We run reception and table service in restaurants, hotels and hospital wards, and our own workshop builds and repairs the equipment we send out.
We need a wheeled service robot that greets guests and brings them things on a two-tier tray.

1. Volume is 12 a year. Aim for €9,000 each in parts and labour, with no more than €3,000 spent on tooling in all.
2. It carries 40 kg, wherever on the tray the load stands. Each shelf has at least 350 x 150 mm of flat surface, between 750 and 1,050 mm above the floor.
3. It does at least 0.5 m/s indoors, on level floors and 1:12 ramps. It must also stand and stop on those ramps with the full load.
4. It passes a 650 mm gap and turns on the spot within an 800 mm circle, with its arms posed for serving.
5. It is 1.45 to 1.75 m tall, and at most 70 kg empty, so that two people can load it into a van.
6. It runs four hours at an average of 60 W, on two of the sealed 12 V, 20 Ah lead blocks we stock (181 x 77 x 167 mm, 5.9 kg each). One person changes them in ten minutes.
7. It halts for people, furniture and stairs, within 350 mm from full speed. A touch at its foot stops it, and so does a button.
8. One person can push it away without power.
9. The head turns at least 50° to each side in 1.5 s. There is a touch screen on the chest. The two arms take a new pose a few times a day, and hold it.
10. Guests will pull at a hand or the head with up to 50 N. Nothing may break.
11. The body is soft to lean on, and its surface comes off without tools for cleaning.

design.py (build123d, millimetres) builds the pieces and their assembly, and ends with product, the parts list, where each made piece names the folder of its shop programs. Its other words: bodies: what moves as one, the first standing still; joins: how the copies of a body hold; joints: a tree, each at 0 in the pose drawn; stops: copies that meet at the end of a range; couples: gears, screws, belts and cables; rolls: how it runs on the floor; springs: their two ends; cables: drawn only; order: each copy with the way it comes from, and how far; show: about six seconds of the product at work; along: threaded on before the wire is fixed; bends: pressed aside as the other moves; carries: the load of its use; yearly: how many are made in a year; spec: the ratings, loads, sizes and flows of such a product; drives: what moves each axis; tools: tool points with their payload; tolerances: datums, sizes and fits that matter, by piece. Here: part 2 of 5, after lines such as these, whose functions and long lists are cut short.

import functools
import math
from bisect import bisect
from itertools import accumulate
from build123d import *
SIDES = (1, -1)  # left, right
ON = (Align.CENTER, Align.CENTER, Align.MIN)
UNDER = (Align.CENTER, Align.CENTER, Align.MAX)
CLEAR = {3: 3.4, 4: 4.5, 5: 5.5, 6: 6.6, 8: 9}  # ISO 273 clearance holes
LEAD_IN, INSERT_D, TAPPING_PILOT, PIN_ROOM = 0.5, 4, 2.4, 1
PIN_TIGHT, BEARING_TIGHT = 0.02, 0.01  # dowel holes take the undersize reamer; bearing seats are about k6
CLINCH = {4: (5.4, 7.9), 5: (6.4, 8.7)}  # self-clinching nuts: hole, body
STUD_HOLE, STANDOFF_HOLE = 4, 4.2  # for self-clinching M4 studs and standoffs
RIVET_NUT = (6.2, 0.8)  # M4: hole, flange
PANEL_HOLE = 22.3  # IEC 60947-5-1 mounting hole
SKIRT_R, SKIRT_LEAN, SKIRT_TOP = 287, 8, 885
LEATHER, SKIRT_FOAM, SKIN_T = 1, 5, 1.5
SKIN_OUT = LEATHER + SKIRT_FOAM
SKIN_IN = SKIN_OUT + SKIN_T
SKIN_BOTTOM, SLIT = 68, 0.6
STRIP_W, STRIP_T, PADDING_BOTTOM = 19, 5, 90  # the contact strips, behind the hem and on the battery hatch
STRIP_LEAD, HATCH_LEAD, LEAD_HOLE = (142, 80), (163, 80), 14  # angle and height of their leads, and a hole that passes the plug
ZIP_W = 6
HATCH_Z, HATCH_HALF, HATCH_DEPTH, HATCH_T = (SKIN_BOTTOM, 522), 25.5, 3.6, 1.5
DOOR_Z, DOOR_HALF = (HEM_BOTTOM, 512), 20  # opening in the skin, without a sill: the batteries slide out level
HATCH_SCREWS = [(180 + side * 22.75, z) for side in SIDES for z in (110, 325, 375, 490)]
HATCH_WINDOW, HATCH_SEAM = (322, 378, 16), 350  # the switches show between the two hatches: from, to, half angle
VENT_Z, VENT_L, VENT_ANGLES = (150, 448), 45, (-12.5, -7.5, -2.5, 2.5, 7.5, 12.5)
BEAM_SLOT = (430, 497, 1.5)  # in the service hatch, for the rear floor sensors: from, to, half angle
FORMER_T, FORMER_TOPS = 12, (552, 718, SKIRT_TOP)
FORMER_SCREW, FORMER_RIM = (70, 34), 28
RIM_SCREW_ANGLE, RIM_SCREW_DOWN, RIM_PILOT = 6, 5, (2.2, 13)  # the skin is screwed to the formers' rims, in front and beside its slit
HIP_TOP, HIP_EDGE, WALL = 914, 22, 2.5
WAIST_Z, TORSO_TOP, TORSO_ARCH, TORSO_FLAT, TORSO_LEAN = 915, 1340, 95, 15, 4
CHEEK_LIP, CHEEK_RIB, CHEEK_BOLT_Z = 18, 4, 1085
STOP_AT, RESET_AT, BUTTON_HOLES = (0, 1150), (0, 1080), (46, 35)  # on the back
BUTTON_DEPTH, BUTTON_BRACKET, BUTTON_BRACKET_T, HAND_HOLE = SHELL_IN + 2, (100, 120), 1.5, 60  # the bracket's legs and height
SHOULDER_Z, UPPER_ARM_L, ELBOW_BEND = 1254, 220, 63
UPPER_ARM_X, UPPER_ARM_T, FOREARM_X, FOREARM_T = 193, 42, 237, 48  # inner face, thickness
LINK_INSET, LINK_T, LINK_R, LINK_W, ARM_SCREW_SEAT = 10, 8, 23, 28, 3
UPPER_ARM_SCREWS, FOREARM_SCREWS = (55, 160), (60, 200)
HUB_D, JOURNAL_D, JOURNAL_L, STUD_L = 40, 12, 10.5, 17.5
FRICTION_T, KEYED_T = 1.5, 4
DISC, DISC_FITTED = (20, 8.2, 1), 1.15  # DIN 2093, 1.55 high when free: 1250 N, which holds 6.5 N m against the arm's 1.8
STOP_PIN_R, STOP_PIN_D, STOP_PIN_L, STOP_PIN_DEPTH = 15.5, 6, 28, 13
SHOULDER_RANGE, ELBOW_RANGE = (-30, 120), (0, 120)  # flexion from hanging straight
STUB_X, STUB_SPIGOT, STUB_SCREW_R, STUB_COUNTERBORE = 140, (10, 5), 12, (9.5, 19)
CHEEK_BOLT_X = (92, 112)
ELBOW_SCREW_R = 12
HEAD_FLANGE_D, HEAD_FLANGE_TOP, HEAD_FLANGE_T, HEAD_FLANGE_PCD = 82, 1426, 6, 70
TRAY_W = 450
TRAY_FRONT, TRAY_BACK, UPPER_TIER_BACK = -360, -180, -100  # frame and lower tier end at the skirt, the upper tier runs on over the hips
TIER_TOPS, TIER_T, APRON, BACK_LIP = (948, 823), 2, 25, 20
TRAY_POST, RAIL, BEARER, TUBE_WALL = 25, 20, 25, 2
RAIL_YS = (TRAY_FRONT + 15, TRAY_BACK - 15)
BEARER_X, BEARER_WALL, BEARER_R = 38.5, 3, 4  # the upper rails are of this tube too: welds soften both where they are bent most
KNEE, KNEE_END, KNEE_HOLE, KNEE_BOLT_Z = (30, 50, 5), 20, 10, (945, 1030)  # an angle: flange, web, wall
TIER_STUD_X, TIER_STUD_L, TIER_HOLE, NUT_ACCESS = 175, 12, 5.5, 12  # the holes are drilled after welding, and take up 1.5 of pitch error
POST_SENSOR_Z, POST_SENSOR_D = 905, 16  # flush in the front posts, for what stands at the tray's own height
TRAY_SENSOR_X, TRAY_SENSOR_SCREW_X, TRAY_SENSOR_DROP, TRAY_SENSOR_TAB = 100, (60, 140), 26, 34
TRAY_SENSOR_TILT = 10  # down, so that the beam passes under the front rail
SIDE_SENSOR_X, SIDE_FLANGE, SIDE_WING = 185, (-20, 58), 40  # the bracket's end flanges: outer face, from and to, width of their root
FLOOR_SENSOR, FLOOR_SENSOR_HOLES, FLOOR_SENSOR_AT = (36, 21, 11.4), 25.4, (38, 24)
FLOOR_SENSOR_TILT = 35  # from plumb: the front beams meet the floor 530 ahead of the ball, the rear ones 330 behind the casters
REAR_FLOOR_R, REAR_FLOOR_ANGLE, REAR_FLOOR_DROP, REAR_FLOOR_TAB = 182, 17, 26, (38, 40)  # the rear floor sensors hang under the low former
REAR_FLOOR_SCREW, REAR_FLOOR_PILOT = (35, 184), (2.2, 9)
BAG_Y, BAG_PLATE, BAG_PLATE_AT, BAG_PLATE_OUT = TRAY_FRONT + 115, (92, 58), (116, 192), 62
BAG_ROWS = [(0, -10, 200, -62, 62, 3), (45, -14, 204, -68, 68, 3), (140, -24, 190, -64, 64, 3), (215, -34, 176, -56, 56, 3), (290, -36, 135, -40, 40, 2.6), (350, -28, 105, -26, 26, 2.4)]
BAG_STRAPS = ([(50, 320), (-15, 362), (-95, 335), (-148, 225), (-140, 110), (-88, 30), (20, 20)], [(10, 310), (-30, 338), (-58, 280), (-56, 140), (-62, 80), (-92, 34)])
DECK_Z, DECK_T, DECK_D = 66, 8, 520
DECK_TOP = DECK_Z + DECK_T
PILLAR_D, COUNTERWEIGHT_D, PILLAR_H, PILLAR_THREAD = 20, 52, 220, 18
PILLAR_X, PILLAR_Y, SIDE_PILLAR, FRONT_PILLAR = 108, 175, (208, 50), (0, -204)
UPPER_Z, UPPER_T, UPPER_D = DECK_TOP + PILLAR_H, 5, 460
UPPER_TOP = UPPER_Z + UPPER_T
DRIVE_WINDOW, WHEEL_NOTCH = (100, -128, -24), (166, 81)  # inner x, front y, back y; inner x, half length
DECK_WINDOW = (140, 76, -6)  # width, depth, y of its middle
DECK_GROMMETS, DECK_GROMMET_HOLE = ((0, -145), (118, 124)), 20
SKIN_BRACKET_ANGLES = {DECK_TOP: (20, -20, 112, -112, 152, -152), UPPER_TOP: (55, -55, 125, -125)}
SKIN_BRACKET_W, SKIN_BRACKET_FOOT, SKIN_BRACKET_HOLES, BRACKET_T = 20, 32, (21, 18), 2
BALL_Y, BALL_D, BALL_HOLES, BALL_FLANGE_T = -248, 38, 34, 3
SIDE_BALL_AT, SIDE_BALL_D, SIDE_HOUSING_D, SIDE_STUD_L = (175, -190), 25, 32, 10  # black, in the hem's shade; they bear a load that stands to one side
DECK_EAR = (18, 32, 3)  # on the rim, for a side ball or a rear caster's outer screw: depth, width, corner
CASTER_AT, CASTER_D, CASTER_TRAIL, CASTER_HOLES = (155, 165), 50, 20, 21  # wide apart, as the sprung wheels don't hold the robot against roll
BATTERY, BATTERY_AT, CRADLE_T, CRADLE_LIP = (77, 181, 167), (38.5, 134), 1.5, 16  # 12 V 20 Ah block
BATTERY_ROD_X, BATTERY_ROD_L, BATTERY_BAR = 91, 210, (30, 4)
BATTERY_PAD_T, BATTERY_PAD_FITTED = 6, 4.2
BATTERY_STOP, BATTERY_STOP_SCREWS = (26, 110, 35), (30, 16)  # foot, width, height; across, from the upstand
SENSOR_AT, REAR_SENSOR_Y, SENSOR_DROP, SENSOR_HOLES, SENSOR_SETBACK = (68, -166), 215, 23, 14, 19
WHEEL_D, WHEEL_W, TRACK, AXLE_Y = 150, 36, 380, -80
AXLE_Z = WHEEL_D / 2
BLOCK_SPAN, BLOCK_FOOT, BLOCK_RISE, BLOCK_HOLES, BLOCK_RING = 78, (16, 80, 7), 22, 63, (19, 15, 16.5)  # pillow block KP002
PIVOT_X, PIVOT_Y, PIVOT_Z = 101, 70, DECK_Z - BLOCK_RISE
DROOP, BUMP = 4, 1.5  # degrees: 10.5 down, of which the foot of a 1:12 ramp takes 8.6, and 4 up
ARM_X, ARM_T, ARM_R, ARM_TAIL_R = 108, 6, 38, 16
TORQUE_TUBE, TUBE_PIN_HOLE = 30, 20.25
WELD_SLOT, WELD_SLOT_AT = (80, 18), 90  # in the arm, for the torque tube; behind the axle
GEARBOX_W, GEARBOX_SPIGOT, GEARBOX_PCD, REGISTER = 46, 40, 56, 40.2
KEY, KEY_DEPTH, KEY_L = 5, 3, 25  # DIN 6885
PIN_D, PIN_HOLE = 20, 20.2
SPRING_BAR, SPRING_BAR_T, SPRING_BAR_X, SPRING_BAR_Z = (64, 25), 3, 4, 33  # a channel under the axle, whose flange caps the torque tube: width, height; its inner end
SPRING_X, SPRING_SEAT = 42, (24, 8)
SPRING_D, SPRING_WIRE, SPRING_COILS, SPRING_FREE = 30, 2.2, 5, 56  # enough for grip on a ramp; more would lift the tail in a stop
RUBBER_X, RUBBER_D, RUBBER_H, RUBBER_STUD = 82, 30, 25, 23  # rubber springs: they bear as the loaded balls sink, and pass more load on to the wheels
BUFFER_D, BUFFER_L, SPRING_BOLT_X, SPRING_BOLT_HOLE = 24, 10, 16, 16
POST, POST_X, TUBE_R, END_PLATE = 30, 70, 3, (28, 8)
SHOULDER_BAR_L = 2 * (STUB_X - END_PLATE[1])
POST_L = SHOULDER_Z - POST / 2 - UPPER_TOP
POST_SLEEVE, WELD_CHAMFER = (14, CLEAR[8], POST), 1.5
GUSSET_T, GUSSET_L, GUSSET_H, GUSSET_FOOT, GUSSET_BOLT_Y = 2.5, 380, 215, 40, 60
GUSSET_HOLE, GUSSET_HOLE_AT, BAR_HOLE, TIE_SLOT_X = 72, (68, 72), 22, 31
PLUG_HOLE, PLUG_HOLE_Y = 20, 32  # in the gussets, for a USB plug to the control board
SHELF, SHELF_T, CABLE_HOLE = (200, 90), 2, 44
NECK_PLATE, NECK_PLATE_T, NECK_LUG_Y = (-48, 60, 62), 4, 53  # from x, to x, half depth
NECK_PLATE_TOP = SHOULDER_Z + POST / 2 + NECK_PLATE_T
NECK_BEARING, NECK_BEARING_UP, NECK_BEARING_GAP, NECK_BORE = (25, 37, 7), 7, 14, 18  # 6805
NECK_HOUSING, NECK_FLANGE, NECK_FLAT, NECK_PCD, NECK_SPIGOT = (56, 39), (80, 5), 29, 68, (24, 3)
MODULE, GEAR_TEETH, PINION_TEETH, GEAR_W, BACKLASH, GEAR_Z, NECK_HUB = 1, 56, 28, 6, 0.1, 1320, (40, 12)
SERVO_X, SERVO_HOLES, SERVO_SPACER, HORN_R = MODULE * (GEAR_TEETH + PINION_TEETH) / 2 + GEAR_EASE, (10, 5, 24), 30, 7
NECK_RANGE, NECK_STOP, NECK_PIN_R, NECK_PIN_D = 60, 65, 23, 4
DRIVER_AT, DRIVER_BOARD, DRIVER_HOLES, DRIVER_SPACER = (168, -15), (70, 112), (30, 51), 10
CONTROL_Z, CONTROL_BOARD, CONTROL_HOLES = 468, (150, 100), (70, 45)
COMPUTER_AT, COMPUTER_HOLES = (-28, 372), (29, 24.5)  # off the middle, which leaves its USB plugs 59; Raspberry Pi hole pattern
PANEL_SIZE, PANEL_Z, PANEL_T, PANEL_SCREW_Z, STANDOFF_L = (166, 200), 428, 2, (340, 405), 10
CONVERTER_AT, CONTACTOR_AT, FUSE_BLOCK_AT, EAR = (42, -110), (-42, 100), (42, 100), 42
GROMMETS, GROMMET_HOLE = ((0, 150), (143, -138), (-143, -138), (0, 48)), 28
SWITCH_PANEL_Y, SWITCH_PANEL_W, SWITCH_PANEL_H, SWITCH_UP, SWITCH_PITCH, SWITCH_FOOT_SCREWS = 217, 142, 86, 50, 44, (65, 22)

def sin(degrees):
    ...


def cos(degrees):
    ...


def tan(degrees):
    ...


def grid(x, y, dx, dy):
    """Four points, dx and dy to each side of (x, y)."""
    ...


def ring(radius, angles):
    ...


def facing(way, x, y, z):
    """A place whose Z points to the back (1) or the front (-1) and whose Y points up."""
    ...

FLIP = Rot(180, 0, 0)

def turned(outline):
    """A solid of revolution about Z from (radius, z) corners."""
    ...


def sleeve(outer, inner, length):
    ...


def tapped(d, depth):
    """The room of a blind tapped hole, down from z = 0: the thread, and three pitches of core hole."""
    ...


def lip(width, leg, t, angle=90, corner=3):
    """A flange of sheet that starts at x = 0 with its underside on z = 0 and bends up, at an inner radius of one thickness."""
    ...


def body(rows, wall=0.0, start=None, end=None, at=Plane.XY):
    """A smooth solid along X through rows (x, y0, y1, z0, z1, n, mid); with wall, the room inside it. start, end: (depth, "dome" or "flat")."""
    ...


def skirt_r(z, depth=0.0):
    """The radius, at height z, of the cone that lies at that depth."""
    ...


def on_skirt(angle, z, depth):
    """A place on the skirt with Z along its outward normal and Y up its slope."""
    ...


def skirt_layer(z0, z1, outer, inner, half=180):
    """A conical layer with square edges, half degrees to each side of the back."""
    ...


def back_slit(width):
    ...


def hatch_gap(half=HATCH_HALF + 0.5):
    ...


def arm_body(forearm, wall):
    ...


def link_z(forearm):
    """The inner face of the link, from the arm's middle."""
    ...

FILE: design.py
def arm_shell(forearm, side, hub_at=None):
    """Half an arm: X along it from its pivot, Z outward; side -1 is the half toward the body."""
    outer, room, limit = (arm_body(forearm, wall) for wall in (0, WALL, WALL / 2))
    seat = link_z(forearm) + (LINK_T if side > 0 else 0)
    screws = [(x, 0, seat) for x in (FOREARM_SCREWS if forearm else UPPER_ARM_SCREWS)]
    with BuildPart() as bosses:
        with Locations(*screws):
            Cylinder(5.5, 40, align=ON if side > 0 else UNDER)
        add(limit, mode=Mode.INTERSECT)
    with BuildPart() as shell:
        add(outer)
        add(room, mode=Mode.SUBTRACT)
        split(bisect_by=Plane.XY.offset(0.15 * side), keep=Keep.TOP if side > 0 else Keep.BOTTOM)
        add(bosses.part)
        if hub_at is not None:
            with Locations((hub_at, 0, 0)):
                Cylinder(HUB_D / 2 + 0.6, 80, mode=Mode.SUBTRACT)
        with Locations(*screws):
            Cylinder((CLEAR[3] if side > 0 else INSERT_D) / 2, 2 * (ARM_SCREW_SEAT + 1) if side > 0 else 12, mode=Mode.SUBTRACT)
            if side > 0:
                with Locations((0, 0, ARM_SCREW_SEAT)):
                    Cylinder(3.3, 50, align=ON, mode=Mode.SUBTRACT)
    return shell.part


def make_upper_arm_inner():
    return arm_shell(False, -1, 0)


def make_upper_arm_outer():
    return arm_shell(False, 1, UPPER_ARM_L)


def make_forearm_inner():
    return arm_shell(True, -1, 0)


def make_forearm_outer():
    return arm_shell(True, 1)


def link(length, end_r, screws, swing, more=()):
    """An arm's load-bearing plate: pivot at the origin, with the arc in which the stop pin runs."""
    slot = STOP_PIN_D + 0.4
    play = math.degrees(0.2 / STOP_PIN_R)
    with BuildPart() as plate:
        with BuildSketch() as outline:
            Circle(LINK_R)
            with Locations((length, 0)):
                Circle(end_r)
            Rectangle(length, LINK_W, align=(Align.MIN, Align.CENTER))
            fillet([v for v in outline.vertices() if abs(abs(v.Y) - LINK_W / 2) < 0.01 and (v.X < length / 2 or end_r > LINK_W / 2)], 10)
            Circle(JOURNAL_D / 2, mode=Mode.SUBTRACT)
            with BuildLine(mode=Mode.PRIVATE) as way:
                CenterArc((0, 0), STOP_PIN_R, 180 + swing[0] + play, swing[1] - swing[0] - 2 * play)
            SlotArc(way.edges()[0], slot, mode=Mode.SUBTRACT)
            with Locations(*[(x, 0) for x in screws]):
                Circle(CLEAR[3] / 2, mode=Mode.SUBTRACT)
            if more:
                with Locations(*more):
                    Circle(CLEAR[5] / 2, mode=Mode.SUBTRACT)
        extrude(amount=LINK_T)
    return plate.part


ELBOW_SCREWS = [(UPPER_ARM_L, side * ELBOW_SCREW_R) for side in SIDES]


def make_upper_link():
    return link(UPPER_ARM_L, HUB_D / 2, UPPER_ARM_SCREWS, SHOULDER_RANGE, ELBOW_SCREWS)


def make_forearm_link():
    return link(FOREARM_SCREWS[-1], LINK_W / 2, FOREARM_SCREWS, ELBOW_RANGE)


def pivot_outline(length):
    """(radius, z) of a joint's hub, journal and M8 stud; z = 0 is the friction face."""
    c, j, tip = LEAD_IN, JOURNAL_D / 2 - 0.03, JOURNAL_L + STUD_L
    return [(0, tip), (3.2, tip), (4, tip - 0.8), (4, JOURNAL_L), (j - c, JOURNAL_L), (j, JOURNAL_L - c), (j, 0), (HUB_D / 2 - c, 0), (HUB_D / 2, -c), (HUB_D / 2, c - length), (HUB_D / 2 - c, -length)]


STUB_L = UPPER_ARM_X + LINK_INSET - FRICTION_T - STUB_X
ELBOW_PIN_L = FOREARM_X - UPPER_ARM_X - LINK_T - FRICTION_T
STUB_SPIGOT_R, STUB_END = STUB_SPIGOT[0] / 2 - 0.02, -STUB_L - STUB_SPIGOT[1]
STUB_OUTLINE = [*pivot_outline(STUB_L), (STUB_SPIGOT_R, -STUB_L), (STUB_SPIGOT_R, STUB_END + LEAD_IN), (STUB_SPIGOT_R - LEAD_IN, STUB_END), (0, STUB_END)]
ELBOW_PIN_OUTLINE = [*pivot_outline(ELBOW_PIN_L), (0, -ELBOW_PIN_L)]
STUB_SCREWS = ring(STUB_SCREW_R, range(45, 360, 90))


def pivot(outline):
    """Hub with the hole for the stop pin, which also keeps the washers from turning."""
    with BuildPart() as hub:
        add(turned(outline))
        with Locations((STOP_PIN_R, 0, 0)):
            Cylinder((STOP_PIN_D - PIN_TIGHT) / 2, STOP_PIN_DEPTH + PIN_ROOM, align=UNDER, mode=Mode.SUBTRACT)
    return hub.part


def make_shoulder_stub():
    """Its spigot centres it on the shoulder bar's end plate, and four sunk screws clamp it there."""
    with BuildPart() as stub:
        add(pivot(STUB_OUTLINE))
        with Locations(*STUB_SCREWS):
            Cylinder(CLEAR[5] / 2, STUB_L, align=UNDER, mode=Mode.SUBTRACT)
            Cylinder(STUB_COUNTERBORE[0] / 2, STUB_COUNTERBORE[1], align=UNDER, mode=Mode.SUBTRACT)
    return stub.part


def make_elbow_pin():
    with BuildPart() as pin:
        add(pivot(ELBOW_PIN_OUTLINE))
        with Locations(*[Pos(0, side * ELBOW_SCREW_R, -ELBOW_PIN_L) * FLIP for side in SIDES]):
            add(tapped(5, 10), mode=Mode.SUBTRACT)
    return pin.part


def notched_washer(bore, thickness):
    with BuildPart() as washer:
        with BuildSketch():
            Circle(HUB_D / 2)
            Circle(bore / 2, mode=Mode.SUBTRACT)
            with Locations((STOP_PIN_R + STOP_PIN_D, 0)):
                SlotCenterToCenter(2 * STOP_PIN_D, STOP_PIN_D + 0.4, mode=Mode.SUBTRACT)
        extrude(amount=thickness)
    return washer.part


def make_friction_washer():
    return notched_washer(JOURNAL_D + 0.3, FRICTION_T)


def make_disc_spring():
    """As fitted, its rim on z = 0."""
    outer, inner, t = DISC[0] / 2, DISC[1] / 2, DISC[2]
    return turned([(outer - 0.6, 0), (outer, 0), (outer, t), (inner + 0.6, DISC_FITTED), (inner, DISC_FITTED), (inner, DISC_FITTED - t)])


def make_keyed_washer():
    """Its notch sits on the stop pin, so that the arm's friction can't turn the locknut."""
    return notched_washer(DISC[1] + 0.2, KEYED_T)


# ---------------------------------------------------------------- tray

TRAY_DEPTH, TRAY_Y = TRAY_BACK - TRAY_FRONT, (TRAY_BACK + TRAY_FRONT) / 2
RAIL_L = TRAY_W - 2 * TRAY_POST
TRAY_POST_L = TIER_TOPS[0] - TIER_T - (TIER_TOPS[1] - APRON)
BEARER_TOP = TIER_TOPS[0] - TIER_T
BEARER_FROM = RAIL_YS[0] + BEARER / 2
BEARER_L = -POST / 2 - BEARER_FROM
FRONT_STUDS = [(side * TIER_STUD_X, RAIL_YS[0]) for side in SIDES]
BACK_STUDS = [(side * TIER_STUD_X, RAIL_YS[1]) for side in SIDES]
BEARER_STUDS = [(side * BEARER_X, RAIL_YS[1] - 35) for side in SIDES]
RAIL_SENSOR_HOLES = [side * x for side in SIDES for x in TRAY_SENSOR_SCREW_X]
KNEE_L, KNEE_HOLE_X = KNEE_BOLT_Z[1] - KNEE_BOLT_Z[0] + 2 * KNEE_END, POST_X - BEARER_X - BEARER / 2
KNEE_HOLES = [(KNEE_HOLE_X, 0, z) for z in (KNEE_END, KNEE_L - KNEE_END)]


def tube(size, length, wall=TUBE_WALL, r=TUBE_R):
    """Square tube along Z from z = 0."""
    with BuildPart() as bar:
        with BuildSketch():
            RectangleRounded(size, size, r)
            RectangleRounded(size - 2 * wall, size - 2 * wall, r - wall, mode=Mode.SUBTRACT)
        extrude(amount=length)
    return bar.part


def drilled_tube(size, length, holes, wall=TUBE_WALL, r=TUBE_R):
    """holes: (face's normal, z, diameter, depth)."""
    with BuildPart() as bar:
        add(tube(size, length, wall, r))
        for normal, z, d, depth in holes:
            with Locations(Plane(Vector(normal) * size / 2 + Vector(0, 0, z), z_dir=normal)):
                Cylinder(d / 2, depth, align=UNDER, mode=Mode.SUBTRACT)
    return bar.part


def stud_holes(places, wall=TUBE_WALL):
    """Rails lie with their +Y face up. A tier's nut clamps the top wall alone."""
    return [((0, 1, 0), z, TIER_HOLE, wall + 2) for z in places]


def bottom_holes(d, places, wall=TUBE_WALL):
    return [((0, -1, 0), z, d, wall + 2) for z in places]


RAIL_STUDS_AT, BEARER_STUDS_AT = [RAIL_L / 2 + side * TIER_STUD_X for side in SIDES], [-POST / 2 - BEARER_STUDS[0][1]]
RAIL_STUD_HOLES, BEARER_STUD_HOLES = stud_holes(RAIL_STUDS_AT), stud_holes(BEARER_STUDS_AT, BEARER_WALL)
RAIL_HOLES, BEARER_HOLES = bottom_holes(NUT_ACCESS, RAIL_STUDS_AT), bottom_holes(NUT_ACCESS, BEARER_STUDS_AT, BEARER_WALL)  # for the nut and its socket
UPPER_RAIL_HOLES = bottom_holes(NUT_ACCESS, RAIL_STUDS_AT, BEARER_WALL) + stud_holes(RAIL_STUDS_AT, BEARER_WALL)
SENSOR_RAIL_HOLES = RAIL_HOLES + bottom_holes(RIVET_NUT[0], [RAIL_L / 2 + x for x in RAIL_SENSOR_HOLES])
SENSOR_POST_HOLES = [((0, -1, 0), POST_SENSOR_Z - TIER_TOPS[1] + APRON, POST_SENSOR_D, TRAY_POST + 1)]


def make_tray_post():
    return tube(TRAY_POST, TRAY_POST_L)


def make_sensor_post():
    return drilled_tube(TRAY_POST, TRAY_POST_L, SENSOR_POST_HOLES)


def make_tray_rail():
    return drilled_tube(RAIL, RAIL_L, RAIL_HOLES + RAIL_STUD_HOLES)


def make_upper_rail():
    """Of the bearers' tube, as a load on a corner bends it where it meets them."""
    return drilled_tube(BEARER, RAIL_L, UPPER_RAIL_HOLES, BEARER_WALL, BEARER_R)


def make_sensor_rail():
    return drilled_tube(RAIL, RAIL_L, SENSOR_RAIL_HOLES + RAIL_STUD_HOLES)


def make_tray_bearer():
    return drilled_tube(BEARER, BEARER_L, BEARER_HOLES + BEARER_STUD_HOLES, BEARER_WALL, BEARER_R)


def make_knee_plate():
    """An angle along Z: its web is welded to a bearer, and its flange lies on the front of a post."""
    flange, web, wall = KNEE
    with BuildPart() as angle:
        with BuildSketch():
            Rectangle(flange, wall, align=Align.MIN)
            Rectangle(wall, web, align=Align.MIN)
        extrude(amount=KNEE_L)
        with Locations(*[facing(1, *at) for at in KNEE_HOLES]):
            Cylinder(KNEE_HOLE / 2, 3 * wall, mode=Mode.SUBTRACT)
    return angle.part


def tier(width, back, studs):
    """A shelf with aprons turned down in front and at the sides and a lip turned up behind; z = 0 is its underside."""
    t, between, beside = TIER_T, RAIL_L - 1, TRAY_DEPTH - 2 * TRAY_POST - 3
    corners = width > between
    front = between - 2 * t if corners else width - 6 * t
    aprons = lip(front, APRON - 2 * t, t), lip(beside, APRON - 2 * t, t), lip(width if corners else front, BACK_LIP - t, t, corner=8)
    with BuildPart() as shelf:
        with BuildSketch():
            with Locations((0, (TRAY_FRONT + back) / 2)):
                Rectangle(width - 4 * t, back - TRAY_FRONT - 4 * t)
            if corners:
                with Locations(*[(side * (width - TRAY_POST) / 2, TRAY_FRONT + TRAY_POST / 2) for side in SIDES]):
                    RectangleRounded(TRAY_POST, TRAY_POST, 2)
                with Locations((0, back - 2 * t)):
                    Rectangle(width, back - TRAY_BACK + TRAY_POST - 2 * t - 0.5, align=(Align.CENTER, Align.MAX))
        extrude(amount=t)
        add(Pos(0, TRAY_FRONT + 2 * t, t) * Rot(0, 0, -90) * FLIP * aprons[0])
        add([Pos(side * (width / 2 - 2 * t), TRAY_Y, t) * Rot(0, 0, 90 - 90 * side) * FLIP * aprons[1] for side in SIDES])
        add(Pos(0, back - 2 * t, 0) * Rot(0, 0, 90) * aprons[2])
        with Locations(*studs):
            Cylinder(STUD_HOLE / 2, 3 * t, mode=Mode.SUBTRACT)
    return shelf.part


def make_upper_tier():
    return tier(TRAY_W, UPPER_TIER_BACK, FRONT_STUDS + BEARER_STUDS)


def make_lower_tier():
    return tier(RAIL_L - 1, TRAY_BACK, FRONT_STUDS + BACK_STUDS)


def make_post_cap():
    with BuildPart() as cap:
        with BuildSketch():
            RectangleRounded(TRAY_POST, TRAY_POST, TUBE_R)
        extrude(amount=-1.5)
        with BuildSketch():
            RectangleRounded(TRAY_POST - 2 * TUBE_WALL, TRAY_POST - 2 * TUBE_WALL, TUBE_R - TUBE_WALL)
        extrude(amount=10)
    return cap.part


BAG_PLATE_PLACE = facing(-1, BAG_PLATE_AT[0], -BAG_PLATE_OUT, BAG_PLATE_AT[1]) * Rot(0, 0, -6)


def make_bag():
    """The load on the tray, z = 0 at its bottom."""
    upright = Plane((0, 0, 0), x_dir=(0, 0, 1), z_dir=(0, 1, 0))
    pouch = body(BAG_ROWS, start=(8, "flat"), end=(30, "dome"), at=upright)
    with BuildPart() as bag:
        add(pouch)
        for points, width, shift in zip(BAG_STRAPS, (16, 18), (0, 3)):
            with BuildSketch(Plane.XZ.offset(shift)):
                with BuildLine():
                    Spline(*points)
                trace(line_width=width)
            extrude(amount=10, both=True)
        with Locations(BAG_PLATE_PLACE):
            Box(*BAG_PLATE, 40, align=UNDER)
    return bag.part


def make_bag_plate():
    with BuildPart() as plate:
        Box(*BAG_PLATE, 1, align=ON)
    return plate.part


# ---------------------------------------------------------------- decks and mast

PILLARS = [(side * x, y) for side in SIDES for x, y in ((PILLAR_X, -PILLAR_Y), SIDE_PILLAR)] + [FRONT_PILLAR]
COUNTERWEIGHTS = [(side * PILLAR_X, PILLAR_Y) for side in SIDES]
COLUMNS = PILLARS + COUNTERWEIGHTS
GUSSET_BOLTS = grid(0, 0, PILLAR_X, GUSSET_BOLT_Y)
CASTERS = [(side * CASTER_AT[0], CASTER_AT[1]) for side in SIDES]
CASTER_SCREWS = [at for x, y in CASTERS for at in grid(x, y, CASTER_HOLES, CASTER_HOLES)]
BALL_SCREWS = [(side * BALL_HOLES, BALL_Y) for side in SIDES]
SIDE_BALLS = [(side * SIDE_BALL_AT[0], SIDE_BALL_AT[1]) for side in SIDES]
DECK_EARS = SIDE_BALLS + [(side * (CASTER_AT[0] + CASTER_HOLES), CASTER_AT[1] + CASTER_HOLES) for side in SIDES]
BLOCK_XS = [PIVOT_X + end * BLOCK_SPAN / 2 for end in SIDES]  # outer, inner
BLOCKS = [(side * x, PIVOT_Y) for side in SIDES for x in BLOCK_XS]
BLOCK_SCREWS = [(x, y + end * BLOCK_HOLES / 2) for x, y in BLOCKS for end in SIDES]
SPRINGS, RUBBERS, SPRING_BOLTS = ([(side * x, AXLE_Y) for side in SIDES] for x in (SPRING_X, RUBBER_X, SPRING_BOLT_X))
BATTERY_RODS = [(side * BATTERY_ROD_X, BATTERY_AT[1]) for side in SIDES]
BATTERY_BACK = BATTERY_AT[1] + BATTERY[1] / 2 + 0.5
STOP_SCREWS = [(side * BATTERY_STOP_SCREWS[0], BATTERY_BACK + BATTERY_STOP_SCREWS[1]) for side in SIDES]
DRIVER_SCREWS = [at for side in SIDES for at in grid(side * DRIVER_AT[0], DRIVER_AT[1], *DRIVER_HOLES)]
UNITS = [(-CONVERTER_AT[0], CONVERTER_AT[1]), CONVERTER_AT, CONTACTOR_AT, FUSE_BLOCK_AT]
UNIT_SCREWS = [(x, y + end * EAR) for x, y in UNITS for end in SIDES]
SWITCH_PANEL_SCREWS = [(side * SWITCH_FOOT_SCREWS[0], SWITCH_PANEL_Y - SWITCH_FOOT_SCREWS[1]) for side in SIDES]
SKIN_GAP = 0.3  # between a flat bracket and the curved skin
SKIN_BRACKETS = [Rot(0, 0, angle - 90) * Pos(skirt_r(z, SKIN_IN + SKIN_GAP), 0, z) for z, angles in SKIN_BRACKET_ANGLES.items() for angle in angles]
SKIN_BRACKET_SCREWS = [(place * Pos(-SKIN_BRACKET_HOLES[0], 0, 0)).position for place in SKIN_BRACKETS]
SKIN_SCREWS = [(angle, z + SKIN_BRACKET_HOLES[1] * cos(SKIRT_LEAN) + (SKIN_IN + SKIN_GAP) * sin(SKIRT_LEAN)) for z, angles in SKIN_BRACKET_ANGLES.items() for angle in angles]
LOWER_RAIL_Z = TIER_TOPS[1] - TIER_T - RAIL
SENSOR_BRACKETS = [  # each hangs from z = 0 and looks along its X
    *[Pos(side * SENSOR_AT[0], SENSOR_AT[1], DECK_Z) * Rot(0, 0, -90) * FLIP for side in SIDES],
    Pos(0, REAR_SENSOR_Y, DECK_Z) * Rot(0, 0, 90) * FLIP,
]
TRAY_SENSOR_BRACKET = Pos(0, RAIL_YS[1], LOWER_RAIL_Z - RIVET_NUT[1]) * Rot(0, 0, -90) * FLIP
SENSOR_SCREWS = [place * Pos(0, side * SENSOR_HOLES, BRACKET_T) for place in SENSOR_BRACKETS for side in SIDES]
xy = lambda points, z: [(p.X, p.Y) for p in points if abs(p.Z - z) < 5]

SHELF_SCREWS = grid(0, 0, *FORMER_SCREW)

# Tapped holes, by thread
DECK_TAPS = {8: RUBBERS + SIDE_BALLS, 6: BLOCK_SCREWS, 5: CASTER_SCREWS + BALL_SCREWS + STOP_SCREWS, 4: xy(SKIN_BRACKET_SCREWS, DECK_TOP) + xy([place.position for place in SENSOR_SCREWS], DECK_Z)}
UPPER_TAPS = {4: xy(SKIN_BRACKET_SCREWS, UPPER_TOP) + UNIT_SCREWS + SWITCH_PANEL_SCREWS, 3: DRIVER_SCREWS}
NECK_HOUSING_SCREWS = ring(NECK_PCD / 2, (60, 120, 240, 300))
SERVO_SCREWS = grid(SERVO_X, *SERVO_HOLES)
NECK_PLATE_TAPS = {4: NECK_HOUSING_SCREWS + [(0, side * NECK_LUG_Y) for side in SIDES], 3: SERVO_SCREWS}
HEAD_FLANGE_SCREWS = ring(HEAD_FLANGE_PCD / 2, range(45, 360, 90))


def holes(points_by_diameter):
    """A sketch of round holes."""
    with BuildSketch() as circles:
        for d, points in points_by_diameter.items():
            with Locations(*points):
                Circle(d / 2)
    return circles.sketch


def make_base_deck():
    drilled = holes({**DECK_TAPS, CLEAR[8]: COLUMNS, CLEAR[6]: BATTERY_RODS, CLEAR[5]: SPRINGS, SPRING_BOLT_HOLE: SPRING_BOLTS, DECK_GROMMET_HOLE: DECK_GROMMETS})
    inner, front, back = DRIVE_WINDOW
    with BuildPart() as deck:
        with BuildSketch() as outline:
            Circle(DECK_D / 2)
            for side in SIDES:
                with Locations((side * (inner + DECK_D / 4), (front + back) / 2)):
                    Rectangle(DECK_D / 2, back - front, mode=Mode.SUBTRACT)
                with Locations((side * (WHEEL_NOTCH[0] + DECK_D / 4), AXLE_Y)):
                    Rectangle(DECK_D / 2, 2 * WHEEL_NOTCH[1], mode=Mode.SUBTRACT)
            fillet(outline.vertices(), 8)
            for x, y in DECK_EARS:
                with Locations((x, y)):
                    RectangleRounded(*DECK_EAR, rotation=math.degrees(math.atan2(y, x)))
            with Locations((0, DECK_WINDOW[2])):
                RectangleRounded(*DECK_WINDOW[:2], 20, mode=Mode.SUBTRACT)
            add(drilled, mode=Mode.SUBTRACT)
        extrude(amount=DECK_T)
    return deck.part


def make_upper_deck():
    drilled = holes({**UPPER_TAPS, CLEAR[8]: COLUMNS + GUSSET_BOLTS, GROMMET_HOLE: GROMMETS})
    with BuildPart() as deck:
        with BuildSketch():
            Circle(UPPER_D / 2)
            add(drilled, mode=Mode.SUBTRACT)
        extrude(amount=UPPER_T)
    return deck.part


def column(d):
    with BuildPart() as bar:
        Cylinder(d / 2, PILLAR_H, align=ON)
        chamfer(bar.edges().filter_by(GeomType.CIRCLE), LEAD_IN)
        with Locations(Pos(0, 0, PILLAR_H), FLIP):
            add(tapped(8, PILLAR_THREAD), mode=Mode.SUBTRACT)
    return bar.part


def make_pillar():
    return column(PILLAR_D)


def make_counterweight():
    """The rear pillars are solid steel, against the load on the tray."""
    return column(COUNTERWEIGHT_D)


def leaning_foot(length, width, leg, t, lean=SKIRT_LEAN):
    """A foot along -X with an upstand that leans back, as the skirt does; its outer face would meet z = 0 at x = 0."""
    setback = 2 * t * tan((90 + lean) / 2)
    upstand = lip(width, leg - setback, t, 90 + lean)
    with BuildPart() as bracket:
        with Locations((-length, 0, 0)):
            Box(length - setback, width, t, align=(Align.MIN, Align.CENTER, Align.MIN))
        add(Pos(-setback, 0, 0) * upstand)
    return bracket.part


def on_upstand(across, up, lean=SKIRT_LEAN):
    return Rot(0, -lean, 0) * Pos(0, across, up) * Rot(0, 90, 0)

def make_skin_bracket():
    with BuildPart() as bracket:
        add(leaning_foot(SKIN_BRACKET_FOOT, SKIN_BRACKET_W, SKIN_BRACKET_HOLES[1] + 9, BRACKET_T))
        with Locations((-SKIN_BRACKET_HOLES[0], 0, 0)):
            Cylinder(CLEAR[4] / 2, 3 * BRACKET_T, mode=Mode.SUBTRACT)
        with Locations(on_upstand(0, SKIN_BRACKET_HOLES[1])):
            Cylinder(CLINCH[4][0] / 2, 3 * BRACKET_T, mode=Mode.SUBTRACT)
    return bracket.part


def make_switch_panel():
    with BuildPart() as panel:
        add(leaning_foot(SWITCH_FOOT_SCREWS[1] + 10, SWITCH_PANEL_W, SWITCH_PANEL_H, BRACKET_T))
        with Locations(*[(-SWITCH_FOOT_SCREWS[1], side * SWITCH_FOOT_SCREWS[0], 0) for side in SIDES]):
            Cylinder(CLEAR[4] / 2, 3 * BRACKET_T, mode=Mode.SUBTRACT)
        with Locations(*[on_upstand(k * SWITCH_PITCH, SWITCH_UP) for k in (-1, 0, 1)]):
            Cylinder(PANEL_HOLE / 2, 3 * BRACKET_T, mode=Mode.SUBTRACT)
    return panel.part


SENSOR_HOLE = 18.5  # for an M18 sensor
SENSOR_SEAT = Pos(SENSOR_SETBACK, 0, 0) * on_upstand(0, SENSOR_DROP, 0)


def make_sensor_bracket():
    angle = leaning_foot(SENSOR_SETBACK + 9, 2 * SENSOR_HOLES + 16, SENSOR_DROP + 14, BRACKET_T, 0)
    with BuildPart() as bracket:
        add(Pos(SENSOR_SETBACK, 0, 0) * angle)
        with Locations((0, SENSOR_HOLES), (0, -SENSOR_HOLES)):
            Cylinder(CLEAR[4] / 2, 3 * BRACKET_T, mode=Mode.SUBTRACT)
        with Locations(SENSOR_SEAT):
            Cylinder(SENSOR_HOLE / 2, 3 * BRACKET_T, mode=Mode.SUBTRACT)
    return bracket.part


def floor_seat(side, *at):
    """On an upright flange of a hanging bracket; a floor sensor's Y is its beam."""
    return Plane(at, x_dir=(-side * cos(FLOOR_SENSOR_TILT), 0, side * sin(FLOOR_SENSOR_TILT)), z_dir=(0, side, 0)).location


# On the tray's sensor bracket, whose Y points to the robot's right
FRONT_SEATS = [Pos(SENSOR_SETBACK, 0, 0) * on_upstand(-side * TRAY_SENSOR_X, TRAY_SENSOR_DROP, TRAY_SENSOR_TILT) for side in SIDES]
SIDE_SEATS = [Plane((0, -side * SIDE_SENSOR_X, TRAY_SENSOR_DROP), x_dir=(0, 0, 1), z_dir=(0, -side, 0)).location for side in SIDES]
FLOOR_SEATS = [floor_seat(side, FLOOR_SENSOR_AT[0], side * (BRACKET_T - SIDE_SENSOR_X), FLOOR_SENSOR_AT[1]) for side in SIDES]
# On the rear one, whose X points back from the skirt's axis; each beam lies in a plane through that axis
REAR_SEATS = [Rot(0, 0, side * REAR_FLOOR_ANGLE) * floor_seat(side, REAR_FLOOR_R, -side * FLOOR_SENSOR[2] / 2, REAR_FLOOR_DROP) for side in SIDES]
REAR_BRACKET_SCREWS = [(REAR_FLOOR_SCREW[1], side * REAR_FLOOR_SCREW[0]) for side in SIDES]
FLOOR_SENSOR_SCREWS = [(end * FLOOR_SENSOR_HOLES / 2, 0) for end in SIDES]


def make_tray_sensor_bracket():
    """Hangs under the tray's back rail: two tabs for the sensors that look ahead, two end flanges for those that look sideways and at the floor."""
    t, high, half = BRACKET_T, TRAY_SENSOR_DROP + 14, SIDE_SENSOR_X - 2 * BRACKET_T
    back, front = SIDE_FLANGE
    tab, flange = leaning_foot(SENSOR_SETBACK, TRAY_SENSOR_TAB, high, t, TRAY_SENSOR_TILT), lip(front - back, high - 2 * t, t)
    with BuildPart() as bracket:
        with BuildSketch() as foot:
            Rectangle(RAIL + 2 * t, 2 * half)
            with Locations(*[((back + front) / 2, side * (half - SIDE_WING / 2)) for side in SIDES]):
                Rectangle(front - back, SIDE_WING)
            with Locations(*[(0, y) for y in RAIL_SENSOR_HOLES]):
                Circle(CLEAR[4] / 2, mode=Mode.SUBTRACT)
            fillet([v for v in foot.vertices() if abs(abs(v.Y) - half + SIDE_WING) < 0.01], 3)
        extrude(amount=t)
        add([Pos(SENSOR_SETBACK, side * TRAY_SENSOR_X, 0) * tab for side in SIDES])
        add([Pos((back + front) / 2, side * half, 0) * Rot(0, 0, 90 * side) * flange for side in SIDES])
        with Locations(*FRONT_SEATS, *SIDE_SEATS):
            Cylinder(SENSOR_HOLE / 2, 3 * t, mode=Mode.SUBTRACT)
        with Locations(*[seat * Pos(*at) for seat in FLOOR_SEATS for at in FLOOR_SENSOR_SCREWS]):
            Cylinder(CLEAR[3] / 2, 3 * t, mode=Mode.SUBTRACT)
    return bracket.part


def make_rear_sensor_bracket():
    """Hangs under the low former: two splayed tabs for the sensors that watch the floor behind."""
    t, (width, high) = BRACKET_T, REAR_FLOOR_TAB
    tab = lip(width, high - 2 * t, t)
    roots = [Rot(0, 0, side * REAR_FLOOR_ANGLE) * Pos(REAR_FLOOR_R, -side * (FLOOR_SENSOR[2] / 2 + 2 * t), 0) * Rot(0, 0, 90 * side) for side in SIDES]
    with BuildPart() as bracket:
        with BuildSketch():
            Polygon(*xy([(root * Pos(0, end * width / 2, 0)).position for root in roots for end in (-1, 1)], 0), align=None)
            with Locations(*REAR_BRACKET_SCREWS):
                Circle(CLEAR[3] / 2, mode=Mode.SUBTRACT)
        extrude(amount=t)
        add([root * tab for root in roots])
        with Locations(*[seat * Pos(*at) for seat in REAR_SEATS for at in FLOOR_SENSOR_SCREWS]):
            Cylinder(CLEAR[3] / 2, 3 * t, mode=Mode.SUBTRACT)
    return bracket.part


def make_battery_cradle():
    """Open toward the hatch."""
    t, half_x, half_y = CRADLE_T, BATTERY_AT[0] + BATTERY[0] / 2 + 0.5, BATTERY_BACK - BATTERY_AT[1]
    front, sides = lip(2 * half_x - 8, CRADLE_LIP - 2 * t, t), lip(50, CRADLE_LIP - 2 * t, t)
    with BuildPart() as cradle:
        with BuildSketch():
            with Locations((0, -t)):
                Rectangle(2 * half_x, 2 * half_y - 2 * t)
            RectangleRounded(2 * BATTERY_ROD_X + 20, 30, 4)
            with Locations((BATTERY_ROD_X, 0), (-BATTERY_ROD_X, 0)):
                Circle(CLEAR[6] / 2, mode=Mode.SUBTRACT)
        extrude(amount=t)
        add(Rot(0, 0, -90) * Pos(half_y, 0, 0) * front)
        add([Pos(side * half_x, -58, 0) * Rot(0, 0, 90 - 90 * side) * sides for side in SIDES])
    return cradle.part


def make_battery_stop():
    angle = leaning_foot(*BATTERY_STOP, BRACKET_T, 0)
    with BuildPart() as stop:
        add(angle)
        with Locations(*[(-BATTERY_STOP_SCREWS[1], side * BATTERY_STOP_SCREWS[0], 0) for side in SIDES]):
            Cylinder(CLEAR[5] / 2, 3 * BRACKET_T, mode=Mode.SUBTRACT)
    return stop.part


def make_battery_bar():
    with BuildPart() as bar:
        with BuildSketch():
            RectangleRounded(2 * BATTERY_ROD_X + 22, BATTERY_BAR[0], 5)
            with Locations((BATTERY_ROD_X, 0), (-BATTERY_ROD_X, 0)):
                Circle(CLEAR[6] / 2, mode=Mode.SUBTRACT)
        extrude(amount=BATTERY_BAR[1])
    return bar.part


def make_battery_pad():
    with BuildPart() as pad:
        with BuildSketch():
            RectangleRounded(2 * BATTERY_AT[0] + BATTERY[0] - 4, BATTERY_BAR[0] - 2, 2)
        extrude(amount=BATTERY_PAD_T)
    return pad.part


POST_HOLES = [
    *[((0, 1, 0), z - UPPER_TOP, POST_SLEEVE[0], POST + 1) for z in (*KNEE_BOLT_Z, CHEEK_BOLT_Z)],
    *[((0, 1, 0), z - UPPER_TOP, RIVET_NUT[0], TUBE_WALL + 2) for z in PANEL_SCREW_Z],
]
SHOULDER_BAR_HOLES = [  # its +Y face is up
    *[((1, 0, 0), SHOULDER_BAR_L / 2 + side * x, CLEAR[6], POST + 1) for side in SIDES for x in CHEEK_BOLT_X],
    ((0, 1, 0), SHOULDER_BAR_L / 2, BAR_HOLE, POST + 1),
]


def make_post_sleeve():
    """Keeps the bolts of tray and cheeks from crushing the post; welded in at its chamfers, and dressed flush."""
    outer, inner, length = POST_SLEEVE
    with BuildPart() as spacer:
        add(sleeve(outer - 0.1, inner, length))
        chamfer(spacer.edges().filter_by(GeomType.CIRCLE).group_by(SortBy.RADIUS)[-1], WELD_CHAMFER)
    return spacer.part


def make_button_bracket():
    """A channel between the posts, which takes the blow on the stop button; z = 0 is the face that the buttons stand on."""
    t, (leg, height) = BUTTON_BRACKET_T, BUTTON_BRACKET
    half, side_wall = POST_X - POST / 2 - 2 * t, lip(height, leg, t)
    with BuildPart() as bracket:
        with BuildSketch():
            Rectangle(2 * half, height)
            with GridLocations(0, (STOP_AT[1] - RESET_AT[1]) / cos(TORSO_LEAN), 1, 2):
                Circle(PANEL_HOLE / 2, mode=Mode.SUBTRACT)
        extrude(amount=t)
        add([Rot(0, 0, angle) * Pos(half, 0, 0) * side_wall for angle in (0, 180)])
        with Locations((0, 0, HAND_HOLE / 2 + 12)):
            Cylinder(HAND_HOLE / 2, 2 * POST_X, rotation=(0, 90, 0), mode=Mode.SUBTRACT)
    return bracket.part


def make_mast_post():
    return drilled_tube(POST, POST_L, POST_HOLES)


def make_shoulder_bar():
    return drilled_tube(POST, SHOULDER_BAR_L, SHOULDER_BAR_HOLES)


def make_bar_end_plate():
    """Welded on the shoulder bar, dressed flush, then reamed and tapped for the shoulder stub."""
    drilled = holes({STUB_SPIGOT[0]: [(0, 0)], 5: STUB_SCREWS})
    with BuildPart() as plate:
        with BuildSketch():
            RectangleRounded(END_PLATE[0], END_PLATE[0], 2)
            add(drilled, mode=Mode.SUBTRACT)
        extrude(amount=END_PLATE[1])
    return plate.part


def make_mast_gusset():
    """x = 0 is the face that lies on the post, z = 0 the deck."""
    t, half, bolt_x = GUSSET_T, GUSSET_L / 2, PILLAR_X - POST_X - POST / 2
    foot = lip(GUSSET_L, GUSSET_FOOT - 2 * t, t)
    with BuildPart() as gusset:
        with BuildSketch(Plane.YZ) as web:
            Polygon((-half, 2 * t), (half, 2 * t), (half, 28), (POST / 2 + 8, GUSSET_H), (-POST / 2 - 8, GUSSET_H), (-half, 28), align=None)
            fillet([v for v in web.vertices() if v.Y > 10], 8)
            with Locations(*[(end * GUSSET_HOLE_AT[0], GUSSET_HOLE_AT[1]) for end in SIDES]):
                Circle(GUSSET_HOLE / 2, mode=Mode.SUBTRACT)
            with Locations(*[(end * PLUG_HOLE_Y, CONTROL_Z - UPPER_TOP) for end in SIDES]):
                Circle(PLUG_HOLE / 2, mode=Mode.SUBTRACT)
        extrude(amount=t)
        add(Pos(0, 0, 2 * t) * Rot(0, 90, 0) * foot)
        with Locations(*[(bolt_x, end * y, 0) for end in SIDES for y in (PILLAR_Y, GUSSET_BOLT_Y)]):
            Cylinder(CLEAR[8] / 2, 3 * t, mode=Mode.SUBTRACT)
    return gusset.part


def make_former_shelf():
    drilled = holes({CLINCH[5][0]: SHELF_SCREWS})
    with BuildPart() as shelf:
        with BuildSketch():
            RectangleRounded(*SHELF, 8)
            with Locations((POST_X, 0), (-POST_X, 0)):
                RectangleRounded(POST + 0.4, POST + 0.4, TUBE_R, mode=Mode.SUBTRACT)
            Circle(CABLE_HOLE / 2, mode=Mode.SUBTRACT)
            with GridLocations(2 * TIE_SLOT_X, 0, 2, 1):
                SlotOverall(10, 4, rotation=90, mode=Mode.SUBTRACT)  # for the cable ties that carry the harness
            add(drilled, mode=Mode.SUBTRACT)
        extrude(amount=SHELF_T)
    return shelf.part


def make_neck_plate():
    drilled = holes(NECK_PLATE_TAPS)
    with BuildPart() as plate:
        with BuildSketch():
            with Locations(((NECK_PLATE[0] + NECK_PLATE[1]) / 2, 0)):
                RectangleRounded(NECK_PLATE[1] - NECK_PLATE[0], 2 * NECK_PLATE[2], 10)
            Circle(NECK_SPIGOT[0] / 2, mode=Mode.SUBTRACT)
            add(drilled, mode=Mode.SUBTRACT)
        extrude(amount=NECK_PLATE_T)
    return plate.part


STANDOFFS = grid(0, CONTROL_Z, *CONTROL_HOLES) + grid(*COMPUTER_AT, *COMPUTER_HOLES)
PANEL_SCREWS = [(side * POST_X, z) for side in SIDES for z in PANEL_SCREW_Z]


def make_electronics_panel():
    """Y is the height above the floor."""
    drilled = holes({STANDOFF_HOLE: STANDOFFS, CLEAR[4]: PANEL_SCREWS})
    with BuildPart() as panel:
        with BuildSketch():
            with Locations((0, PANEL_Z)):
                RectangleRounded(*PANEL_SIZE, 5)
            add(drilled, mode=Mode.SUBTRACT)
        extrude(amount=PANEL_T)
    return panel.part


# ---------------------------------------------------------------- under the skirt's cover


def former_r(top):
    """A former's radius at its top, just inside the skin."""
    return skirt_r(top, SKIN_IN + 0.15)


def former_outline(top):
    """The front half of a former seen from above, without its bevel."""
    with BuildSketch() as half:
        Circle(former_r(top) + FORMER_T * tan(SKIRT_LEAN))
        with Locations((0, -0.5)):
            Rectangle(2 * SKIRT_R, SKIRT_R, align=(Align.CENTER, Align.MAX), mode=Mode.INTERSECT)
        RectangleRounded(2 * POST_X + POST + 10, CABLE_HOLE + 6, 5, mode=Mode.SUBTRACT)
        with BuildSketch(mode=Mode.PRIVATE) as window:
            Circle(former_r(top) - FORMER_RIM)
            with Locations((0, -SHELF[1] / 2 - 15)):
                Rectangle(2 * SKIRT_R, SKIRT_R, align=(Align.CENTER, Align.MAX), mode=Mode.INTERSECT)
            fillet(window.vertices(), 10)
        add(window.sketch, mode=Mode.SUBTRACT)
        with Locations(*[(side * FORMER_SCREW[0], -FORMER_SCREW[1]) for side in SIDES]):
            Circle(CLEAR[5] / 2, mode=Mode.SUBTRACT)
    return half.sketch


RIM_SCREWS = [(half + side * RIM_SCREW_ANGLE, top - RIM_SCREW_DOWN) for top in FORMER_TOPS for half in (0, 180) for side in SIDES]


def rim_pilots(top):
    """Where the skin's screws enter a former's front half."""
    return [Pos(0, 0, FORMER_T - top) * on_skirt(side * RIM_SCREW_ANGLE, top - RIM_SCREW_DOWN, SKIN_IN) for side in SIDES]


LOW_FORMER_PILOTS = [(side * REAR_FLOOR_SCREW[0], -REAR_FLOOR_SCREW[1]) for side in SIDES]  # from below; the back half carries the rear sensors' bracket


def former(top):
    outline = former_outline(top)
    with BuildPart() as half:
        extrude(outline, amount=FORMER_T)
        Cone(former_r(top) + FORMER_T * tan(SKIRT_LEAN), former_r(top), FORMER_T, align=ON, rotation=(0, 0, 90), mode=Mode.INTERSECT)
        with Locations(*rim_pilots(top)):
            Cylinder(RIM_PILOT[0] / 2, RIM_PILOT[1], align=UNDER, mode=Mode.SUBTRACT)
    return half.part


def make_low_former():
    plain = former(FORMER_TOPS[0])
    with BuildPart() as half:
        add(plain)
        with Locations(*LOW_FORMER_PILOTS):
            Cylinder(REAR_FLOOR_PILOT[0] / 2, REAR_FLOOR_PILOT[1], align=ON, mode=Mode.SUBTRACT)
    return half.part


def make_middle_former():
    return former(FORMER_TOPS[1])


def make_top_former():
    return former(FORMER_TOPS[2])


def make_skirt_skin():
    with BuildPart() as skin:
        add(skirt_layer(SKIN_BOTTOM, SKIRT_TOP, SKIN_OUT, SKIN_IN))
        add([back_slit(SLIT), skirt_layer(*DOOR_Z, -10, 20, DOOR_HALF)], mode=Mode.SUBTRACT)
        with Locations(*[on_skirt(angle, z, SKIN_OUT) for angle, z in SKIN_SCREWS]):
            Cylinder(CLEAR[4] / 2 + 0.5, 10, mode=Mode.SUBTRACT)
        with Locations(*[on_skirt(angle, z, SKIN_OUT) for angle, z in HATCH_SCREWS]):
            Cylinder(RIVET_NUT[0] / 2, 10, mode=Mode.SUBTRACT)
        with Locations(*[on_skirt(angle, z, SKIN_OUT) for angle, z in RIM_SCREWS]):
            Cylinder(CLEAR[3] / 2 + 0.25, 10, mode=Mode.SUBTRACT)
        with Locations(on_skirt(*STRIP_LEAD, SKIN_OUT)):
            Cylinder(LEAD_HOLE / 2, 10, mode=Mode.SUBTRACT)
    return skin.part


def make_skirt_padding():
    with BuildPart() as padding:
        add(skirt_layer(PADDING_BOTTOM, SKIRT_TOP, LEATHER, SKIN_OUT))
        add([back_slit(SLIT), hatch_gap()], mode=Mode.SUBTRACT)
        with Locations(*[on_skirt(angle, z, LEATHER) for angle, z in SKIN_SCREWS]):
            Cylinder(5, 14, mode=Mode.SUBTRACT)
        with Locations(*[on_skirt(angle, z, LEATHER) for angle, z in RIM_SCREWS]):
            Cylinder(3.5, 14, mode=Mode.SUBTRACT)
    return padding.part


def hatch(z0, z1, vent_z):
    vent = skirt_layer(vent_z, vent_z + VENT_L, -10, 20, 0.5)
    with BuildPart() as door:
        add(skirt_layer(z0, z1, HATCH_DEPTH, HATCH_DEPTH + HATCH_T, HATCH_HALF))
        add(skirt_layer(*HATCH_WINDOW[:2], -10, 20, HATCH_WINDOW[2]), mode=Mode.SUBTRACT)
        add([Rot(0, 0, angle) * vent for angle in VENT_ANGLES], mode=Mode.SUBTRACT)
        with Locations(*[on_skirt(angle, z, HATCH_DEPTH) for angle, z in HATCH_SCREWS if z0 < z < z1]):
            Cylinder(CLEAR[4] / 2 + 0.5, 10, mode=Mode.SUBTRACT)
    return door.part


def make_battery_hatch():
    plain = hatch(HATCH_Z[0], HATCH_SEAM - 0.5, VENT_Z[0])
    with BuildPart() as door:
        add(plain)
        with Locations(on_skirt(*HATCH_LEAD, HATCH_DEPTH)):
            Cylinder(LEAD_HOLE / 2, 10, mode=Mode.SUBTRACT)
    return door.part


def make_service_hatch():
    plain, slot = hatch(HATCH_SEAM + 0.5, HATCH_Z[1], VENT_Z[1]), skirt_layer(*BEAM_SLOT[:2], -10, 20, BEAM_SLOT[2])
    with BuildPart() as door:
        add(plain)
        add([Rot(0, 0, side * REAR_FLOOR_ANGLE) * slot for side in SIDES], mode=Mode.SUBTRACT)
    return door.part


def make_zip():
    """Closes the cover above the hatch; Y runs up the skirt."""
    length = (SKIRT_TOP - HATCH_Z[1] - 4) / cos(SKIRT_LEAN)
    with BuildPart() as zip_fastener:
        Box(ZIP_W, length, 2, align=(Align.CENTER, Align.MIN, Align.MIN))
        with Locations((0, length - 28, 2)):
            Box(8, 24, 3, align=(Align.CENTER, Align.MIN, Align.MIN))
    return zip_fastener.part


# ---------------------------------------------------------------- drive

GEARBOX_SCREWS = ring(GEARBOX_PCD / 2, range(45, 360, 90))
ARM_OUT = ARM_X + ARM_T
WHEEL_X, WHEEL_END = (TRACK - WHEEL_W) / 2, (TRACK + WHEEL_W) / 2
PIN_SHOULDER, PIN_END, PIN_R = (BLOCK_SPAN - BLOCK_RING[2]) / 2 - 0.25, BLOCK_SPAN / 2 + 10, BLOCK_RING[1] / 2 - 0.015
PIN_OUTLINE = [(PIN_R - LEAD_IN, PIN_END), (PIN_R, PIN_END - LEAD_IN), (PIN_R, PIN_SHOULDER), (PIN_D / 2, PIN_SHOULDER)]
TORQUE_TUBE_Y = AXLE_Y + SPRING_BAR[0] / 2
TORQUE_TUBE_L = PIVOT_Y + ARM_TAIL_R - TORQUE_TUBE_Y
TORQUE_TUBE_HOLES = [((1, 0, 0), PIVOT_Y - TORQUE_TUBE_Y, TUBE_PIN_HOLE, TORQUE_TUBE + 1)]
SPRING_FOOT = SPRING_BAR_Z + SPRING_BAR_T
SPRING_FITTED = DECK_Z - SPRING_FOOT
BUFFER_Z = DECK_TOP + (PIVOT_Y - AXLE_Y) * sin(DROOP)


def make_swing_arm():
    """X is the robot's y from the axle, Y the height above the axle."""
    pivot_at = (PIVOT_Y - AXLE_Y, PIVOT_Z - AXLE_Z)
    bottom, top = pivot_at[1] - ARM_TAIL_R, pivot_at[1] + ARM_TAIL_R
    drilled = holes({REGISTER: [(0, 0)], PIN_HOLE: [pivot_at], CLEAR[6]: GEARBOX_SCREWS})
    with BuildPart() as arm:
        with BuildSketch() as outline:
            Polygon((-ARM_R, 0), (-ARM_R, bottom), (pivot_at[0], bottom), (pivot_at[0], top), (ARM_R, top), (ARM_R, 0), align=None)
            fillet([v for v in outline.vertices() if v.Y < 0 and v.X < pivot_at[0]], 6)
            Circle(ARM_R)
            with Locations(pivot_at):
                Circle(ARM_TAIL_R)
            with Locations((WELD_SLOT_AT, pivot_at[1])):
                SlotOverall(*WELD_SLOT, mode=Mode.SUBTRACT)
            add(drilled, mode=Mode.SUBTRACT)
        extrude(amount=ARM_T)
    return arm.part


def make_torque_tube():
    """Welded along the arm from channel to pin, it keeps the arm from twisting between the wheel and its springs."""
    return drilled_tube(TORQUE_TUBE, TORQUE_TUBE_L, TORQUE_TUBE_HOLES)


def make_pivot_pin():
    """Welded through arm and torque tube; z = 0 lies midway between its pillow blocks."""
    return turned([(0, PIN_END), *PIN_OUTLINE, *[(r, -z) for r, z in PIN_OUTLINE[::-1]], (0, -PIN_END)])


def make_spring_bar():
    """A channel welded to the inside of an arm; the spring stands on its floor, and the rubber spring hangs above it. x = 0 is the robot's middle."""
    t, (width, high) = SPRING_BAR_T, SPRING_BAR
    length, middle = ARM_X - SPRING_BAR_X, Pos((ARM_X + SPRING_BAR_X) / 2, 0, 0)
    flange, drilled = lip(length, high - 2 * t, t), holes({CLEAR[5]: [(SPRING_X, 0)], CLEAR[8]: [(SPRING_BOLT_X, 0)]})
    with BuildPart() as bar:
        with BuildSketch():
            with Locations(middle):
                Rectangle(length, width - 4 * t)
            add(drilled, mode=Mode.SUBTRACT)
        extrude(amount=t)
        add([middle * Rot(0, 0, angle) * Pos(width / 2 - 2 * t, 0, 0) * flange for angle in (90, 270)])
    return bar.part


SPRING_SEAT_OUTSIDE = [(SPRING_SEAT[0] / 2 - 1.5, SPRING_SEAT[1]), (SPRING_SEAT[0] / 2, SPRING_SEAT[1] - 1.5), (SPRING_SEAT[0] / 2, 0)]


def make_spring_seat():
    """Centres one end of a spring; tapped M5."""
    return turned([(2.5, SPRING_SEAT[1]), *SPRING_SEAT_OUTSIDE, (2.5, 0)])


def make_wheel_spring():
    return sleeve(SPRING_D, SPRING_D - 2 * SPRING_WIRE, SPRING_FITTED)


def groove(outer, inner, z, width):
    return Pos(0, 0, z) * sleeve(outer, inner, width)


def keyway(length):
    with BuildSketch() as slot:
        SlotOverall(length, KEY)
    return slot.sketch


# ---------------------------------------------------------------- neck drive: z = 0 on the neck plate

NECK_UPPER_BEARING = NECK_BEARING_UP + NECK_BEARING[2] + NECK_BEARING_GAP
NECK_BEARING_END = NECK_UPPER_BEARING + NECK_BEARING[2]
NECK_SHAFT_CLIP, NECK_HOUSING_CLIP = (23.9, 1.3), (39, 1.6)  # grooves to DIN 471 and DIN 472
GEAR_UP, NECK_SHAFT_TOP = GEAR_Z - NECK_PLATE_TOP, HEAD_FLANGE_TOP - 3 - NECK_PLATE_TOP
NECK_SEAT_R, NECK_FLAT_R = NECK_BEARING[0] / 2 - 0.02, NECK_BEARING[0] / 2 - 1
NECK_JOURNAL_R = (NECK_BEARING[0] + BEARING_TIGHT) / 2
SET_SCREW_UP = (GEAR_UP + GEAR_W + NECK_HUB[1] / 2, HEAD_FLANGE_TOP - HEAD_FLANGE_T - NECK_HUB[1] / 2 - NECK_PLATE_TOP)
NECK_STOP_ANGLES = [180 + side * (NECK_STOP + 2 * math.degrees(math.asin(NECK_PIN_D / 2 / NECK_PIN_R))) for side in SIDES]
NECK_HOUSING_OUTSIDE = [(NECK_HOUSING[0] / 2 - LEAD_IN, NECK_HOUSING[1]), (NECK_HOUSING[0] / 2, NECK_HOUSING[1] - LEAD_IN), (NECK_HOUSING[0] / 2, NECK_FLANGE[1]), (NECK_FLANGE[0] / 2, NECK_FLANGE[1]), (NECK_FLANGE[0] / 2, 0)]
NECK_SPIGOT_R = NECK_SPIGOT[0] / 2 - 0.02
NECK_SPIGOT_OUTSIDE = [(NECK_SPIGOT_R, 0), (NECK_SPIGOT_R, LEAD_IN - NECK_SPIGOT[1]), (NECK_SPIGOT_R - LEAD_IN, -NECK_SPIGOT[1])]
NECK_HOUSING_INSIDE = [(NECK_BEARING[1] / 2 + LEAD_IN, NECK_HOUSING[1]), (NECK_BEARING[1] / 2, NECK_HOUSING[1] - LEAD_IN), (NECK_BEARING[1] / 2, NECK_BEARING_UP), (17.25, NECK_BEARING_UP), (17.25, 2), (NECK_BORE / 2 + 1, 2), (NECK_BORE / 2 + 1, -NECK_SPIGOT[1])]
